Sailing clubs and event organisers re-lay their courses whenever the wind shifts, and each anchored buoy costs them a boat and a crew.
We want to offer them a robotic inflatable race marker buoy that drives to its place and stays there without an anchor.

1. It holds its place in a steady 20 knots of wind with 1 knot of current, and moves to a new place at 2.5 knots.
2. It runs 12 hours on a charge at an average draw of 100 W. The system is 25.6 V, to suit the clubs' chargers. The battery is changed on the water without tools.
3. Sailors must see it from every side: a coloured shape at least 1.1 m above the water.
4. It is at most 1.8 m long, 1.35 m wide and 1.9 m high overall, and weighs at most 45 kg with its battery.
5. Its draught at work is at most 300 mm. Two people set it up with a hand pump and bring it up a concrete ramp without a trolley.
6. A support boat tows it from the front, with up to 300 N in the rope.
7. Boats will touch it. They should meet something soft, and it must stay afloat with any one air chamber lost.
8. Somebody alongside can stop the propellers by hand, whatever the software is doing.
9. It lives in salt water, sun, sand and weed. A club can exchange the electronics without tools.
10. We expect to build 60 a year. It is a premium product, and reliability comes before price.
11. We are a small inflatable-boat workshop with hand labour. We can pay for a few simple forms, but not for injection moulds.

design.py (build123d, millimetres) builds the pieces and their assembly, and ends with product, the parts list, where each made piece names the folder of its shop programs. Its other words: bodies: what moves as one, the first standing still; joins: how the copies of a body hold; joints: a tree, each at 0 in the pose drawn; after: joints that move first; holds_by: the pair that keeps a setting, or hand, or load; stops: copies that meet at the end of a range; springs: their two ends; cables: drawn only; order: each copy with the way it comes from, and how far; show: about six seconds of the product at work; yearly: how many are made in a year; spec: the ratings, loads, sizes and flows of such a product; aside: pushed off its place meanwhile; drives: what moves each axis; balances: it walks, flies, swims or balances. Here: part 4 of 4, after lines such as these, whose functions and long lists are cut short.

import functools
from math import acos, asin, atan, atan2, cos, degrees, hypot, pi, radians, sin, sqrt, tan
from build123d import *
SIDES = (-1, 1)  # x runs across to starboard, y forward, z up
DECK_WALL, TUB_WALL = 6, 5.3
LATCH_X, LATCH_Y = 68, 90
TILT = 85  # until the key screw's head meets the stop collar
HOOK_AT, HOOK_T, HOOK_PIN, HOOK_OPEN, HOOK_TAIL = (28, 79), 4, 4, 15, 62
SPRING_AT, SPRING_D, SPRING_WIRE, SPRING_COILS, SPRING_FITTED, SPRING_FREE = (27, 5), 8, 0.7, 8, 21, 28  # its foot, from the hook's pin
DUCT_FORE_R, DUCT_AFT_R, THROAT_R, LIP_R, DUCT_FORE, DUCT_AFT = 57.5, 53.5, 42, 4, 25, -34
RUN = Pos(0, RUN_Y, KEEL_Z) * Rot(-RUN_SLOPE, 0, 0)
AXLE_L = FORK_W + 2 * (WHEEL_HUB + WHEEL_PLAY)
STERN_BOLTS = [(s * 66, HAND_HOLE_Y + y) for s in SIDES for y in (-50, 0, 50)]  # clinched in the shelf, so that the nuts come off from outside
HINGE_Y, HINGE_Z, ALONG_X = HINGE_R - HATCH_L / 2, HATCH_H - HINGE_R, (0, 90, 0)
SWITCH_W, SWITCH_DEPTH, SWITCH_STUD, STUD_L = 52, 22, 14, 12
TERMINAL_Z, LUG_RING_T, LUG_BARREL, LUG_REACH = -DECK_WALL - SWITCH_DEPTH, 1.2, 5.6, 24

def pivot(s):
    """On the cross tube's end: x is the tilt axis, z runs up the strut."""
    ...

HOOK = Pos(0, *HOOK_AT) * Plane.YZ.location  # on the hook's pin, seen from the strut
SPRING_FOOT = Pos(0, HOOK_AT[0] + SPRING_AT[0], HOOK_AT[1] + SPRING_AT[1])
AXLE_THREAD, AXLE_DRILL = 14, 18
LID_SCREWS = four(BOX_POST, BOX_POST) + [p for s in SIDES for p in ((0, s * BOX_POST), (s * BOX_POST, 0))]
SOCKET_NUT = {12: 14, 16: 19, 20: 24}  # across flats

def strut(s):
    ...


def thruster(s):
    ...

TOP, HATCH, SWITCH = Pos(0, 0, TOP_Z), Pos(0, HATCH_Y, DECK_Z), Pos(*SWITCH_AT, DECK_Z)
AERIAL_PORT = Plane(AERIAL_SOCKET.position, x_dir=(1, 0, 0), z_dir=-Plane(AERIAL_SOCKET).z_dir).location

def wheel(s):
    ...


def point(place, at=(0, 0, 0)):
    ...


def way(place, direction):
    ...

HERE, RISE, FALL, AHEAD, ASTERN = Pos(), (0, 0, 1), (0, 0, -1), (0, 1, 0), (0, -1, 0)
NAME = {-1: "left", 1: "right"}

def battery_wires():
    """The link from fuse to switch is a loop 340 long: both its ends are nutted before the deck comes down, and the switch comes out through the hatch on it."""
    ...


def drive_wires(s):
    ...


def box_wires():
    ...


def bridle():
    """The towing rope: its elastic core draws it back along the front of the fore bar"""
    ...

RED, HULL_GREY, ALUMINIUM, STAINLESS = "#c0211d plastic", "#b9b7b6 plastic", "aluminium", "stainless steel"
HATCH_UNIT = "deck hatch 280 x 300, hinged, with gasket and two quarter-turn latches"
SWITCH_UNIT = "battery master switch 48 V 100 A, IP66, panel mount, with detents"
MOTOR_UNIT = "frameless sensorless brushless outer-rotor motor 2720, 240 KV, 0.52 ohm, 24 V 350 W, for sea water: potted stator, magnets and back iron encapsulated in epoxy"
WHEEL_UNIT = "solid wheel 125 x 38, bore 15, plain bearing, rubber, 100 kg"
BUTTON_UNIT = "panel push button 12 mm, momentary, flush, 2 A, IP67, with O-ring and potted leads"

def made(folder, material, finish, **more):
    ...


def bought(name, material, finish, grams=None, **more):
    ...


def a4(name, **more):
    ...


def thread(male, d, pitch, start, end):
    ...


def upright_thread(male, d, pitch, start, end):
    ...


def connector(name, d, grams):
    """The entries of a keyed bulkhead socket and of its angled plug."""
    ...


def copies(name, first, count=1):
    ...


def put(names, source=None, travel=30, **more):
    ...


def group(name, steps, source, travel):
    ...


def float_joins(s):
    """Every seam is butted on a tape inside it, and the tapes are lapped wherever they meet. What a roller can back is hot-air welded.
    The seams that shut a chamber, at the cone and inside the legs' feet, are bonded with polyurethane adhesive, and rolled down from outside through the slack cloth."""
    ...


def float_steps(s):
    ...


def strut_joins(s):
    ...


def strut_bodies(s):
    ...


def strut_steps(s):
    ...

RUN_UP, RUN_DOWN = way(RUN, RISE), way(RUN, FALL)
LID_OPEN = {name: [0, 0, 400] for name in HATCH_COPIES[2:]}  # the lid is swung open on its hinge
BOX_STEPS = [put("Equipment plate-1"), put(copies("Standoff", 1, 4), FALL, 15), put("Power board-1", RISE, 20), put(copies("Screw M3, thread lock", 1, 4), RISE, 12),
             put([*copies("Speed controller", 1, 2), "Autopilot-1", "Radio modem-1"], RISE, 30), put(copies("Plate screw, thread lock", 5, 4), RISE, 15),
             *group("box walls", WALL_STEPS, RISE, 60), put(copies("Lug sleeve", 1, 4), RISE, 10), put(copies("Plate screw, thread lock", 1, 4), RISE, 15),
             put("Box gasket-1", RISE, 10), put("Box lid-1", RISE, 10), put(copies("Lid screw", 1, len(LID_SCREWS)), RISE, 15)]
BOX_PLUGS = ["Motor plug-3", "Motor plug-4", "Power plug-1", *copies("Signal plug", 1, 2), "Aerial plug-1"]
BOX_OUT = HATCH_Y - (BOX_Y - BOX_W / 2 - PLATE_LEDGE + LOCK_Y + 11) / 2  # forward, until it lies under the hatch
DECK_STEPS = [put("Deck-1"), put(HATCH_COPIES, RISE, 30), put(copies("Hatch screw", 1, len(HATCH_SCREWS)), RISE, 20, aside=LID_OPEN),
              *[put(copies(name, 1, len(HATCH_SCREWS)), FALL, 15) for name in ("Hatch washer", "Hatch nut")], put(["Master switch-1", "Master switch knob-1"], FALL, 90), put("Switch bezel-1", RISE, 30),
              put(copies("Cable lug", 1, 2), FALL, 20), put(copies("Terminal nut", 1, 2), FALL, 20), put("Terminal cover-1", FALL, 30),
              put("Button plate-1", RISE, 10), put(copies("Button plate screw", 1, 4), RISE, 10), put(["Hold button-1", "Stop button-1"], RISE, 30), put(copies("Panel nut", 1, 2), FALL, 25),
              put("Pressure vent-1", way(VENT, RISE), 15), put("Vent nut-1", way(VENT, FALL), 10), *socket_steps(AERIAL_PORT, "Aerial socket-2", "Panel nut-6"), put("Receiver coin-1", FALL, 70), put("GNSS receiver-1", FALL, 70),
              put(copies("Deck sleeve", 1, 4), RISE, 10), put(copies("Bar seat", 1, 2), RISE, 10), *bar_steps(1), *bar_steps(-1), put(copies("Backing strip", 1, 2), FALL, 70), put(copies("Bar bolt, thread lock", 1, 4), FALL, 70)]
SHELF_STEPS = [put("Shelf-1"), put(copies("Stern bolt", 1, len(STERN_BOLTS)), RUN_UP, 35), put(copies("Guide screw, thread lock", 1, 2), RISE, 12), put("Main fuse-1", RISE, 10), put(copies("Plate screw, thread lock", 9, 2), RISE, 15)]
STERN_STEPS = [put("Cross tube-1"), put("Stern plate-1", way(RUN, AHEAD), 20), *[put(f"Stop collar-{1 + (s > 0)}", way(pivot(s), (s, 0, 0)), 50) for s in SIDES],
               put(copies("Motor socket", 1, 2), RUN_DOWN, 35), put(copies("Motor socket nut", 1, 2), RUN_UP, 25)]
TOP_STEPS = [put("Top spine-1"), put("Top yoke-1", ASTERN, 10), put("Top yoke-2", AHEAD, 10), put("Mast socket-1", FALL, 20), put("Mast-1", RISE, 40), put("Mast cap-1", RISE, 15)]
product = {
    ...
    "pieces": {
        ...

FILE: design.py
        "Bar bolt, thread lock": a4("ISO7380 M8x25"),
        "Deck sleeve": a4("compression limiter 8.4 x 14 x 6, stainless A4", grams=4.7),
        "Bar seat": made("bar_seat", "aluminium 5052-H32", ALUMINIUM),
        "Nut plate": made("nut_plate", "stainless steel 316", STAINLESS),
        "Hatch frame": bought(HATCH_UNIT, "ASA", "#c9c7c6 plastic", 180),
        "Hatch gasket": bought(HATCH_UNIT, "rubber EPDM", "black rubber", 12),
        "Hatch lid": bought(HATCH_UNIT, "ASA", "#dcdada plastic", 400),
        "Hatch latch": bought(HATCH_UNIT, "ASA", "white plastic", 22),
        "Hatch screw": a4("ISO7380 M4x16"),
        "Hatch washer": a4("ISO7089 M4"),
        "Hatch nut": a4("ISO10511 M4"),
        "Master switch": bought(SWITCH_UNIT, "PA6-GF30", "black plastic", 170, threads=upright_thread(True, 38, 1.5, 3, -DECK_WALL)
                                + [thread(True, 8, 1.25, (s * SWITCH_STUD, 0, TERMINAL_Z), (s * SWITCH_STUD, 0, TERMINAL_Z - STUD_L)) for s in SIDES]),
        "Cable lug": bought("crimped tube cable lug M8, 6 mm2, tinned", "copper", "tin", 3),
        "Terminal nut": a4("ISO7040 M8"),
        "Terminal cover": bought("snap-on insulating terminal cover of the battery master switch", "PC", "black plastic", 12),
        "Master switch knob": bought(SWITCH_UNIT, "PA6-GF30", "#454040 plastic", 15),
        "Switch bezel": bought("bezel nut M38 x 1.5 with O-ring", "PA6-GF30", "#6a6666 plastic", 3, threads=upright_thread(False, 38, 1.5, 0, 3)),
        "Button plate": made("button_plate", "aluminium 5052-H32", "#d2571a paint"),
        "Button plate screw": a4("TAPPING 2.2x4.5"),
        "Hold button": a4(f"{BUTTON_UNIT}, normally open", grams=6, threads=upright_thread(True, 12, 1, 0, -12)),
        "Stop button": a4(f"{BUTTON_UNIT}, normally closed", grams=6, threads=upright_thread(True, 12, 1, 0, -12)),
        "Panel nut": a4("panel nut M12 x 1, 14 across flats", grams=1.2, threads=upright_thread(False, 12, 1, 0, 3)),
        "Pressure vent": bought("membrane pressure vent M12 x 1.5 with O-ring, IP68", "PA6", "light grey plastic", 3, threads=upright_thread(True, 12, 1.5, 0, -12)),
        "GNSS receiver": bought("GNSS receiver with compass, 5 V 0.5 W, windscreen type: self-adhesive on its aerial's face", "ABS", "black plastic", 35),
        "Receiver coin": bought("hook-and-loop coin 35 mm, self-adhesive, both halves", "PA6", "black fabric", 1),
        "Drain socket": bought("bond-in drain socket M14 x 1.5", "PVC", "light grey plastic", 5, threads=upright_thread(False, 14, 1.5, -4, TUB_WALL)),
        "Drain plug": bought("drain plug M14 x 1.5 with O-ring and finger tab", "PA6", "light grey plastic", 4, threads=upright_thread(True, 14, 1.5, -4, TUB_WALL)),
        "Battery tray": made("battery_tray", "stainless steel 316", STAINLESS),
        "Battery pad": made("battery_pad", "rubber EPDM", "black rubber"),
        "Battery": bought("LiFePO4 battery 25.6 V 50 Ah 1280 Wh, with BMS protection, thermistor and SB50 socket", "ABS", "#2c3e56 plastic", 12000),
        "Battery plug": bought("quick-release battery plug SB50, keyed, 50 A", "PC", "red plastic", 45),
        "Battery strap": bought("webbing strap 25 mm with cam buckle", "fabric", "black fabric", 70),
        "Wheel fork": made("wheel_fork", "stainless steel 316", STAINLESS),
        "Axle": made("axle", "stainless steel 316", STAINLESS, threads=[thread(False, 6, 1, (0, 0, s * AXLE_L / 2), (0, 0, s * (AXLE_L / 2 - AXLE_THREAD))) for s in SIDES]),
        "Wheel centre": bought(WHEEL_UNIT, "PA6", "grey plastic", 143),
        "Wheel tread": bought(WHEEL_UNIT, "rubber", "black rubber", 211),
        "Axle washer": a4("penny washer M6, 25 x 1.5, stainless A4", grams=5.5),
        "Axle screw, thread lock": a4("ISO7380 M6x12"),
        "Fork bolt": a4("ISO7380 M6x20"),
        "Stern bolt": a4("STUD M6x30"),
        "Stern sleeve": a4("compression limiter 6.4 x 10 x 8, stainless A4", grams=3),
        "Stern gasket": made("stern_gasket", "foam", "black rubber"),  # closed-cell EPDM sponge
        "Hull nut": a4("ISO7040 M6"),
        "Cross tube": made("cross_tube", "stainless steel 316", STAINLESS),
        "Stop collar": made("stop_collar", "stainless steel 316", STAINLESS),
        "Thrust washer": bought("plain thrust washer 20 x 28 x 1.5, polymer", "acetal (POM)", "light grey plastic", 0.6),
        "End pin": bought("slotted spring pin ISO 8752 3 x 26, stainless", "stainless spring steel 301", STAINLESS, 0.9),
        "Cable tie": a4("stainless cable tie 4.6 x 150, coated", grams=2, flexible=True),
        "Stern plate": made("stern_plate", "stainless steel 316", STAINLESS),
        "Shelf": made("shelf", "aluminium 5052-H32", ALUMINIUM),
        "Guide screw, thread lock": a4("shoulder screw DIN 923 M5 x 6, stainless A4", grams=4.8, threads=upright_thread(True, 5, 0.8, 0, -7)),
        "Thumb screw": a4("knurled thumb screw DIN 464 M5 x 12, stainless A4, with a locking patch", grams=16, threads=upright_thread(True, 5, 0.8, 0, -12)),
        "Equipment plate": made("equipment_plate", "aluminium 5052-H32", ALUMINIUM),
        **connector("Motor", 16, 14), **connector("Power", 20, 24), **connector("Signal", 12, 6), **connector("Aerial", 12, 6),
        **{f"{name} socket nut": a4(f"panel nut M{d} x 1, {SOCKET_NUT[d]} across flats", grams=grams, threads=upright_thread(False, d, 1, 0, 3.5)) for name, d, grams in (("Motor", 16, 3), ("Power", 20, 5))},
        "Standoff": a4("STANDOFF M3x12"),
        "Power board": made("power_board", "FR4", "green"),
        "Speed controller": bought("reversible sensorless brushless speed controller, 30 A 34 V, potted, with a programmable motor current limit and stall cut-out", "aluminium 6063-T6", "blue anodised aluminium", 110),
        "Main fuse": bought("MIDI fuse 40 A 58 V in a sealed holder with a hand-opened cover, IP67", "PA6-GF30", "black plastic", 60),
        "Electronics box": made("electronics_box", "PA12", "grey paint"),
        "Lug sleeve": a4("compression limiter 4.2 x 6 x 4.5, stainless A4", grams=0.5),
        "Box gasket": made("box_gasket", "foam", "black rubber"),  # closed-cell EPDM sponge
        "Box lid": made("box_lid", "aluminium 5052-H32", ALUMINIUM),
        "Vent nut": bought("lock nut M12 x 1.5, 18 across flats", "PA6", "light grey plastic", 1, threads=upright_thread(False, 12, 1.5, 0, 5)),
        "Autopilot": bought("autopilot with inertial sensor, 5 V 2 W, on damping tape", "ABS", "orange plastic", 60),
        "Radio modem": bought("telemetry radio modem, 5 V 3 W, on adhesive tape", "ABS", "black plastic", 45),
        "Cross clamp": made("cross_clamp", "aluminium 6061-T6", ALUMINIUM),
        "Pivot bush": made("pivot_bush", "acetal (POM)", "light grey plastic"),
        "Pinch bolt, thread lock": a4("ISO4762 M5x16"),
        "Strut": made("strut", "stainless steel 316", STAINLESS),
        "Key screw, thread lock": a4("ISO4762 M6x8"),
        "Slot grommet": bought("oval grommet for a slot 34 x 9, 2 mm wall", "rubber EPDM", "black rubber", 0.5),
        "Grip": bought("rubber grip for tube dia. 20, 90 long", "rubber EPDM", "#8e0c0c plastic", 16),
        "Thruster foot": made("thruster_foot", "PA12", "black plastic"),
        "Duct": made("duct", "PA12", "black plastic"),
        "Motor base": made("motor_base", "PA12", "black plastic"),
        "Bearing tube": made("bearing_tube", "stainless steel 316", STAINLESS),
        "Nose cone": made("nose_cone", "PA12", "black plastic"),
        "Stator": bought(MOTOR_UNIT, "electrical steel M270-35A", "copper", 60),
        "Magnet ring": bought(MOTOR_UNIT, "magnet", "dark grey", 41),
        "Lead potting": bought("two-part epoxy potting compound, for sea water", "resin", "black plastic", 0.5),
        "Shaft bush": bought("flanged plain bush 6 x 8 x 6, flange 12, underwater grade", "PPS-GF40", "dark grey plastic", 0.3),
        "Rotor bell": made("rotor_bell", "stainless steel 316", STAINLESS),
        "Propeller shaft": made("propeller_shaft", "stainless steel 316", STAINLESS),
        "Shaft collar": a4("shaft collar DIN705 A6, stainless A4", grams=5, threads=upright_thread(False, 4, 0.7, 3, 6)),
        "Set screw, thread lock": a4("ISO4026 M4x4"),
        "Left propeller": made("left_propeller", "PA12", "black plastic"),
        "Right propeller": made("right_propeller", "PA12", "black plastic"),
        "Propeller screw, thread lock": a4("ISO7380 M3x8"),
        "Insert M3": a4("INSERT M3x4"),
        "Insert M4": a4("INSERT M4x6"),
        "Screw M3, thread lock": a4("ISO7380 M3x8"),
        "Lid screw": a4("ISO7380 M3x10"),
        "Plate screw, thread lock": a4("ISO7380 M4x10"),
        "Foot screw, thread lock": a4("ISO7380 M4x8"),
    },
    "bodies": {"hull": ["Tub-1"], **strut_bodies(-1), **strut_bodies(1), "hatch lid": ["Hatch lid-1"], "switch knob": ["Master switch knob-1"]},
    "joins": [
        *[join for s in SIDES for join in float_joins(s) + strut_joins(s)],
        ["Deck-1", "Tub-1", "glue"],
        # What is bolted through the shell is bedded in polyurethane sealant, which fills the bolts' holes too.
        *[[sleeve, "Tub-1", "glue"] for sleeve in copies("Stern sleeve", 1, len(STERN_BOLTS))], *[[bolt, "Shelf-1", "press"] for bolt in copies("Stern bolt", 1, len(STERN_BOLTS))],
        ["Wheel fork-1", "Tub-1", "glue"], *[[fitting, "Deck-1", "glue"] for fitting in ("Hatch frame-1", "Button plate-1", *copies("Bar seat", 1, 2), *copies("Deck sleeve", 1, 4))],
        ["Battery tray-1", "Tub-1", "glue"], ["Shelf-1", "Tub-1", "glue"], ["Drain socket-1", "Tub-1", "glue"], ["Electronics box-1", "Equipment plate-1", "glue"],
        ["Hold button-1", "Button plate-1", "glue"], ["Stop button-1", "Button plate-1", "glue"], ["Nut plate-1", "Fore bar-1", "glue"], ["Nut plate-2", "Aft bar-1", "glue"],
        ["Stern plate-1", "Cross tube-1", "weld"], ["Axle-1", "Wheel fork-1", "weld"],  # TIG; the axle between the cheeks only, clear of the hubs
        *[[other, "Top spine-1", "weld"] for other in ("Top yoke-1", "Top yoke-2", "Mast socket-1")], ["Mast-1", "Mast socket-1", "glue"], ["Mast cap-1", "Mast-1", "press"],
        *[[nut, "Fore bar-1", "stake"] for nut in copies("Rivet nut", 1, 2)], *[[f"Strap buckle-{k}", f"Strap-{k}", "clamp"] for k in (1, 2)],
        *[[f"{name}-{k + 1}", "Fore bar-1" if k < 2 else "Aft bar-1", how] for name, how in (("Bar sleeve", "press"), ("Bar plug", "glue")) for k in range(4)],  # the sleeves are shrunk on
        ["Receiver coin-1", "Deck-1", "glue"], ["GNSS receiver-1", "Receiver coin-1", "glue"],  # the coin's two halves part by hand
        ["Autopilot-1", "Equipment plate-1", "glue"], ["Radio modem-1", "Equipment plate-1", "glue"],
        *[[pad, "Battery tray-1", "glue"] for pad in copies("Battery pad", 1, 2)], ["Battery strap-1", "Battery tray-1", "tie"],
        ["Terminal cover-1", "Master switch-1", "snap"], ["Battery plug-1", "Battery-1", "press"],  # the plug's sprung contacts hold it
        *[[standoff, "Equipment plate-1", "press"] for standoff in copies("Standoff", 1, 4)],
        *[[insert, "Electronics box-1", "press"] for insert in copies("Insert M3", 1, len(LID_SCREWS))],  # all inserts are knurled and set hot
    ],
    "joints": [
        *[{"name": f"{NAME[s]} tilt", "type": "hinge", "on": "hull", "moves": f"{NAME[s]} strut", "at": point(pivot(s)), "axis": way(pivot(s), (1, 0, 0)), "range": [0, TILT],
           "after": {f"{NAME[s]} lock": HOOK_OPEN}, "holds_by": [f"Pivot bush-{1 + (s > 0)}", "Cross tube-1"]} for s in SIDES],  # the pinch bolt is set to 6 N m of friction
        *[{"name": f"{NAME[s]} lock", "type": "hinge", "on": "hull", "moves": f"{NAME[s]} lock", "at": point(strut(s) * HOOK), "axis": way(strut(s), (1, 0, 0)), "range": [0, HOOK_OPEN]} for s in SIDES],
        *[{"name": f"{NAME[s]} propeller", "type": "hinge", "on": f"{NAME[s]} strut", "moves": f"{NAME[s]} rotor", "at": point(thruster(s)), "axis": way(thruster(s), AHEAD)} for s in SIDES],
        *[{"name": f"{NAME[s]} wheel", "type": "hinge", "on": "hull", "moves": f"{NAME[s]} wheel", "at": point(wheel(s)), "axis": [1, 0, 0]} for s in SIDES],
        {"name": "hatch", "type": "hinge", "on": "hull", "moves": "hatch lid", "at": point(HATCH, (0, HINGE_Y, HINGE_Z)), "axis": [1, 0, 0], "range": [0, 105], "after": {"left latch": 90, "right latch": 90}},
        *[{"name": f"{NAME[s]} latch", "type": "hinge", "on": "hatch lid", "moves": f"{NAME[s]} latch", "at": point(HATCH, (s * LATCH_X, LATCH_Y, 0)), "axis": [0, 0, s], "range": [0, 90]} for s in SIDES],
        {"name": "master switch", "type": "hinge", "on": "hull", "moves": "switch knob", "at": point(SWITCH), "axis": [0, 0, 1], "range": [0, 90], "holds_by": ["Master switch knob-1", "Master switch-1"]},
    ],
    "stops": [{"joint": f"{NAME[s]} tilt", "at": 0, "between": [f"Strut-{1 + (s > 0)}", f"{NAME[s].title()} clip-1"]} for s in SIDES]
    + [{"joint": f"{NAME[s]} tilt", "at": TILT, "between": [f"Key screw, thread lock-{1 + (s > 0)}", f"Stop collar-{1 + (s > 0)}"]} for s in SIDES]
    + [{"joint": f"{NAME[s]} lock", "at": end, "between": [f"Lock hook-{1 + (s > 0)}", f"{NAME[s].title()} clip-1"]} for s in SIDES for end in (0, HOOK_OPEN)],
    "springs": [{"copy": f"Lock spring-{1 + (s > 0)}", "from": ["hull", point(strut(s) * SPRING_FOOT, (0, 0, SPRING_FITTED))], "to": [f"{NAME[s]} lock", point(strut(s) * SPRING_FOOT)]} for s in SIDES],
    "drives": [{"joint": f"{NAME[s]} propeller", "by": [f"Stator-{1 + (s > 0)}", f"Magnet ring-{1 + (s > 0)}"], "rated": 0.5, "peak": 0.7, "speed": 21600} for s in SIDES],  # direct drive; 0.6 N m at 3,600 rpm takes 15 A at 23 V
    "balances": True,  # it floats; ashore the struts are raised and it rests on its wheels and keel strips

    # Rails: battery 25.6 V (29.2 full), 30 A at most: plug, 40 A fuse, master switch, power socket, power board, on 6 mm2 wire. The master switch cuts everything.
    #   Drive rail 25.6 V: through the board's four MOSFETs and a 20 A blade fuse for each branch to its speed controller, 13.5 A at full thrust (15 A with a warm motor or a low battery), 2.5 mm2 with XT60 plugs.
    #   Each controller holds its motor to 15 A (17.5 A for 2 s), whatever the battery's voltage, and cuts out on a stall: fuse 20 A, lead 18 A, plugs 20 A, controller 30 A.
    #   5 V 1.5 A from the board's converter, ahead of the MOSFETs: autopilot (8-core cable), which feeds the radio modem and, through its socket, the GNSS receiver with its compass.
    # Aerial: modem, the box's coaxial socket, the bow's socket, up the starboard fore leg to the mast.
    # Motors: speed controller, the box's socket, the hull's socket, loop at the pivot, down the strut to the stator; thruster cable 3 x 16 AWG, PUR, 6.3 across, 18 A. No brake or encoder: back-EMF.
    #   The lead is drawn through the strut before its plug is wired; the end pin and one pinch bolt free clamp, strut and thruster as a module.
    # Throttles: autopilot, power board (pulled down, so a lost signal stops the thrust), speed controller.
    # Stop button: normally closed. Pressed, unplugged or with a broken wire, it clears a latch on the board, which cuts the drive rail with no software in the way.
    # Hold button: sets the latch, and tells the autopilot. The rail is off at power-up. The measured current also corrects the compass.
    # Service: with the battery out, six plugs and the thumb screw lie just behind the hatch's edge; the sealed box slides forward and lifts out.
    #   Six nuts outside free the stern gear with its sockets, and open the hand hole under the buttons and the aft bar's bolts.
    "cables": [*battery_wires(), *drive_wires(-1), *drive_wires(1), *box_wires(), bridle()],
    "order": [
        put("Tub-1"),
        put("Drain socket-1", FALL, 15), put("Drain plug-1", FALL, 15),
        {"group": "shelf", "steps": SHELF_STEPS}, put("@shelf", path=[way(RUN, (0, 0, 30)), [0, 0, 110]]), put(copies("Stern sleeve", 1, len(STERN_BOLTS)), RUN_DOWN, 30),
        *group("wheel fork", [put("Wheel fork-1"), put("Axle-1", (1, 0, 0), 200)], FALL, 20),
        put("Battery tray-1", RISE, 130), put(copies("Fork bolt", 1, 4), RISE, 30), put(copies("Hull nut", 1, 4), FALL, 15), put(copies("Battery pad", 1, 2), RISE, 130),
        *[step for k, s in enumerate(SIDES, 1) for step in (put([f"Wheel centre-{k}", f"Wheel tread-{k}"], (s, 0, 0), 60), put(f"Axle washer-{k}", (s, 0, 0), 10), put(f"Axle screw, thread lock-{k}", (s, 0, 0), 20))],
        *group("deck", DECK_STEPS, RISE, 80),
        put("Stern gasket-1", RUN_DOWN, 30), *group("stern gear", STERN_STEPS, RUN_DOWN, 40), put(copies("Hull nut", 5, len(STERN_BOLTS)), RUN_DOWN, 20),
        {"group": "electronics box", "steps": BOX_STEPS}, put("@electronics box", path=[[0, BOX_OUT, 0], [0, 0, 160]], aside=LID_OPEN),
        put("Thumb screw-1", path=[[0, 0, 15], [0, 100, 0], [0, 0, 160]], aside=LID_OPEN), put(BOX_PLUGS, path=[[0, 120, 0], [0, 0, 160]], aside=LID_OPEN),
        *strut_steps(-1), *strut_steps(1), put(copies("Motor plug", 1, 2), RUN_DOWN, 20),
        *float_steps(-1), *float_steps(1), put(copies("Strap", 1, 2), in_place="threaded"),  # the floats go on slack, and are blown up to 0.2 bar before the buckles are drawn tight
        *[put(f"Strap buckle-{k}", along=f"Strap-{k}") for k in (1, 2)],
        *[put(copies("Ring flap", 2 + s, 2), (s, 0, 0), 40) for s in SIDES],
        *group("top bracket", TOP_STEPS, RISE, 80), put(copies("Top keeper", 1, 2), FALL, 50), put(copies("Keeper screw, thread lock", 1, 2), FALL, 90), put("Aerial plug-2", way(AERIAL_PORT, FALL), 15),
        *[{**step, "aside": LID_OPEN} for step in group("battery", [put("Battery-1"), put("Battery plug-1", (1, 0, 0), 25)], RISE, 190)],
        put("Battery strap-1", in_place="tied"),
    ],
    "show": [
        {"move": {"left propeller": 1080, "right propeller": -1080}, "seconds": 1.5, "steady": True},
        {"move": {"left propeller": 1800, "right propeller": -360}, "seconds": 1, "steady": True},
        {"move": {"left lock": HOOK_OPEN, "right lock": HOOK_OPEN}, "seconds": 0.2},
        {"move": {"left tilt": TILT, "right tilt": TILT, "left lock": 0, "right lock": 0}, "seconds": 1.5},
        {"move": {"left wheel": -360, "right wheel": -360, "master switch": 90, "left latch": 90, "right latch": 90}, "seconds": 0.8},
        {"move": {"hatch": 100}, "seconds": 1},
        {"move": {"hatch": 0, "left tilt": 0, "right tilt": 0, "left lock": HOOK_OPEN, "right lock": HOOK_OPEN}, "seconds": 1.2},
        {"move": {"left lock": 0, "right lock": 0, "left latch": 0, "right latch": 0, "master switch": 0}, "seconds": 0.4},
    ],
    "spec": {"grams": 38000, "size": [None, 1600, 1700], "volts": 25.6, "watts": 100, "run_hours": 12, "use": "boat, outdoor, wet",
             "loads": [{"on": f"Duct-{1 + (s > 0)}", "newtons": 60, "way": way(thruster(s), (0, s, 0))} for s in SIDES] + [{"on": eye, "newtons": 150, "way": list(AHEAD)} for eye in copies("Bridle eye, thread lock", 1, 2)],  # full thrust astern and ahead; towing
             "flows": [{"of": "water", "bar": 0.2, "in": point(thruster(s), (0, DUCT_FORE, -30)), "out": point(thruster(s), (0, DUCT_AFT + 2, -32)), "bore": 8} for s in SIDES]},
}
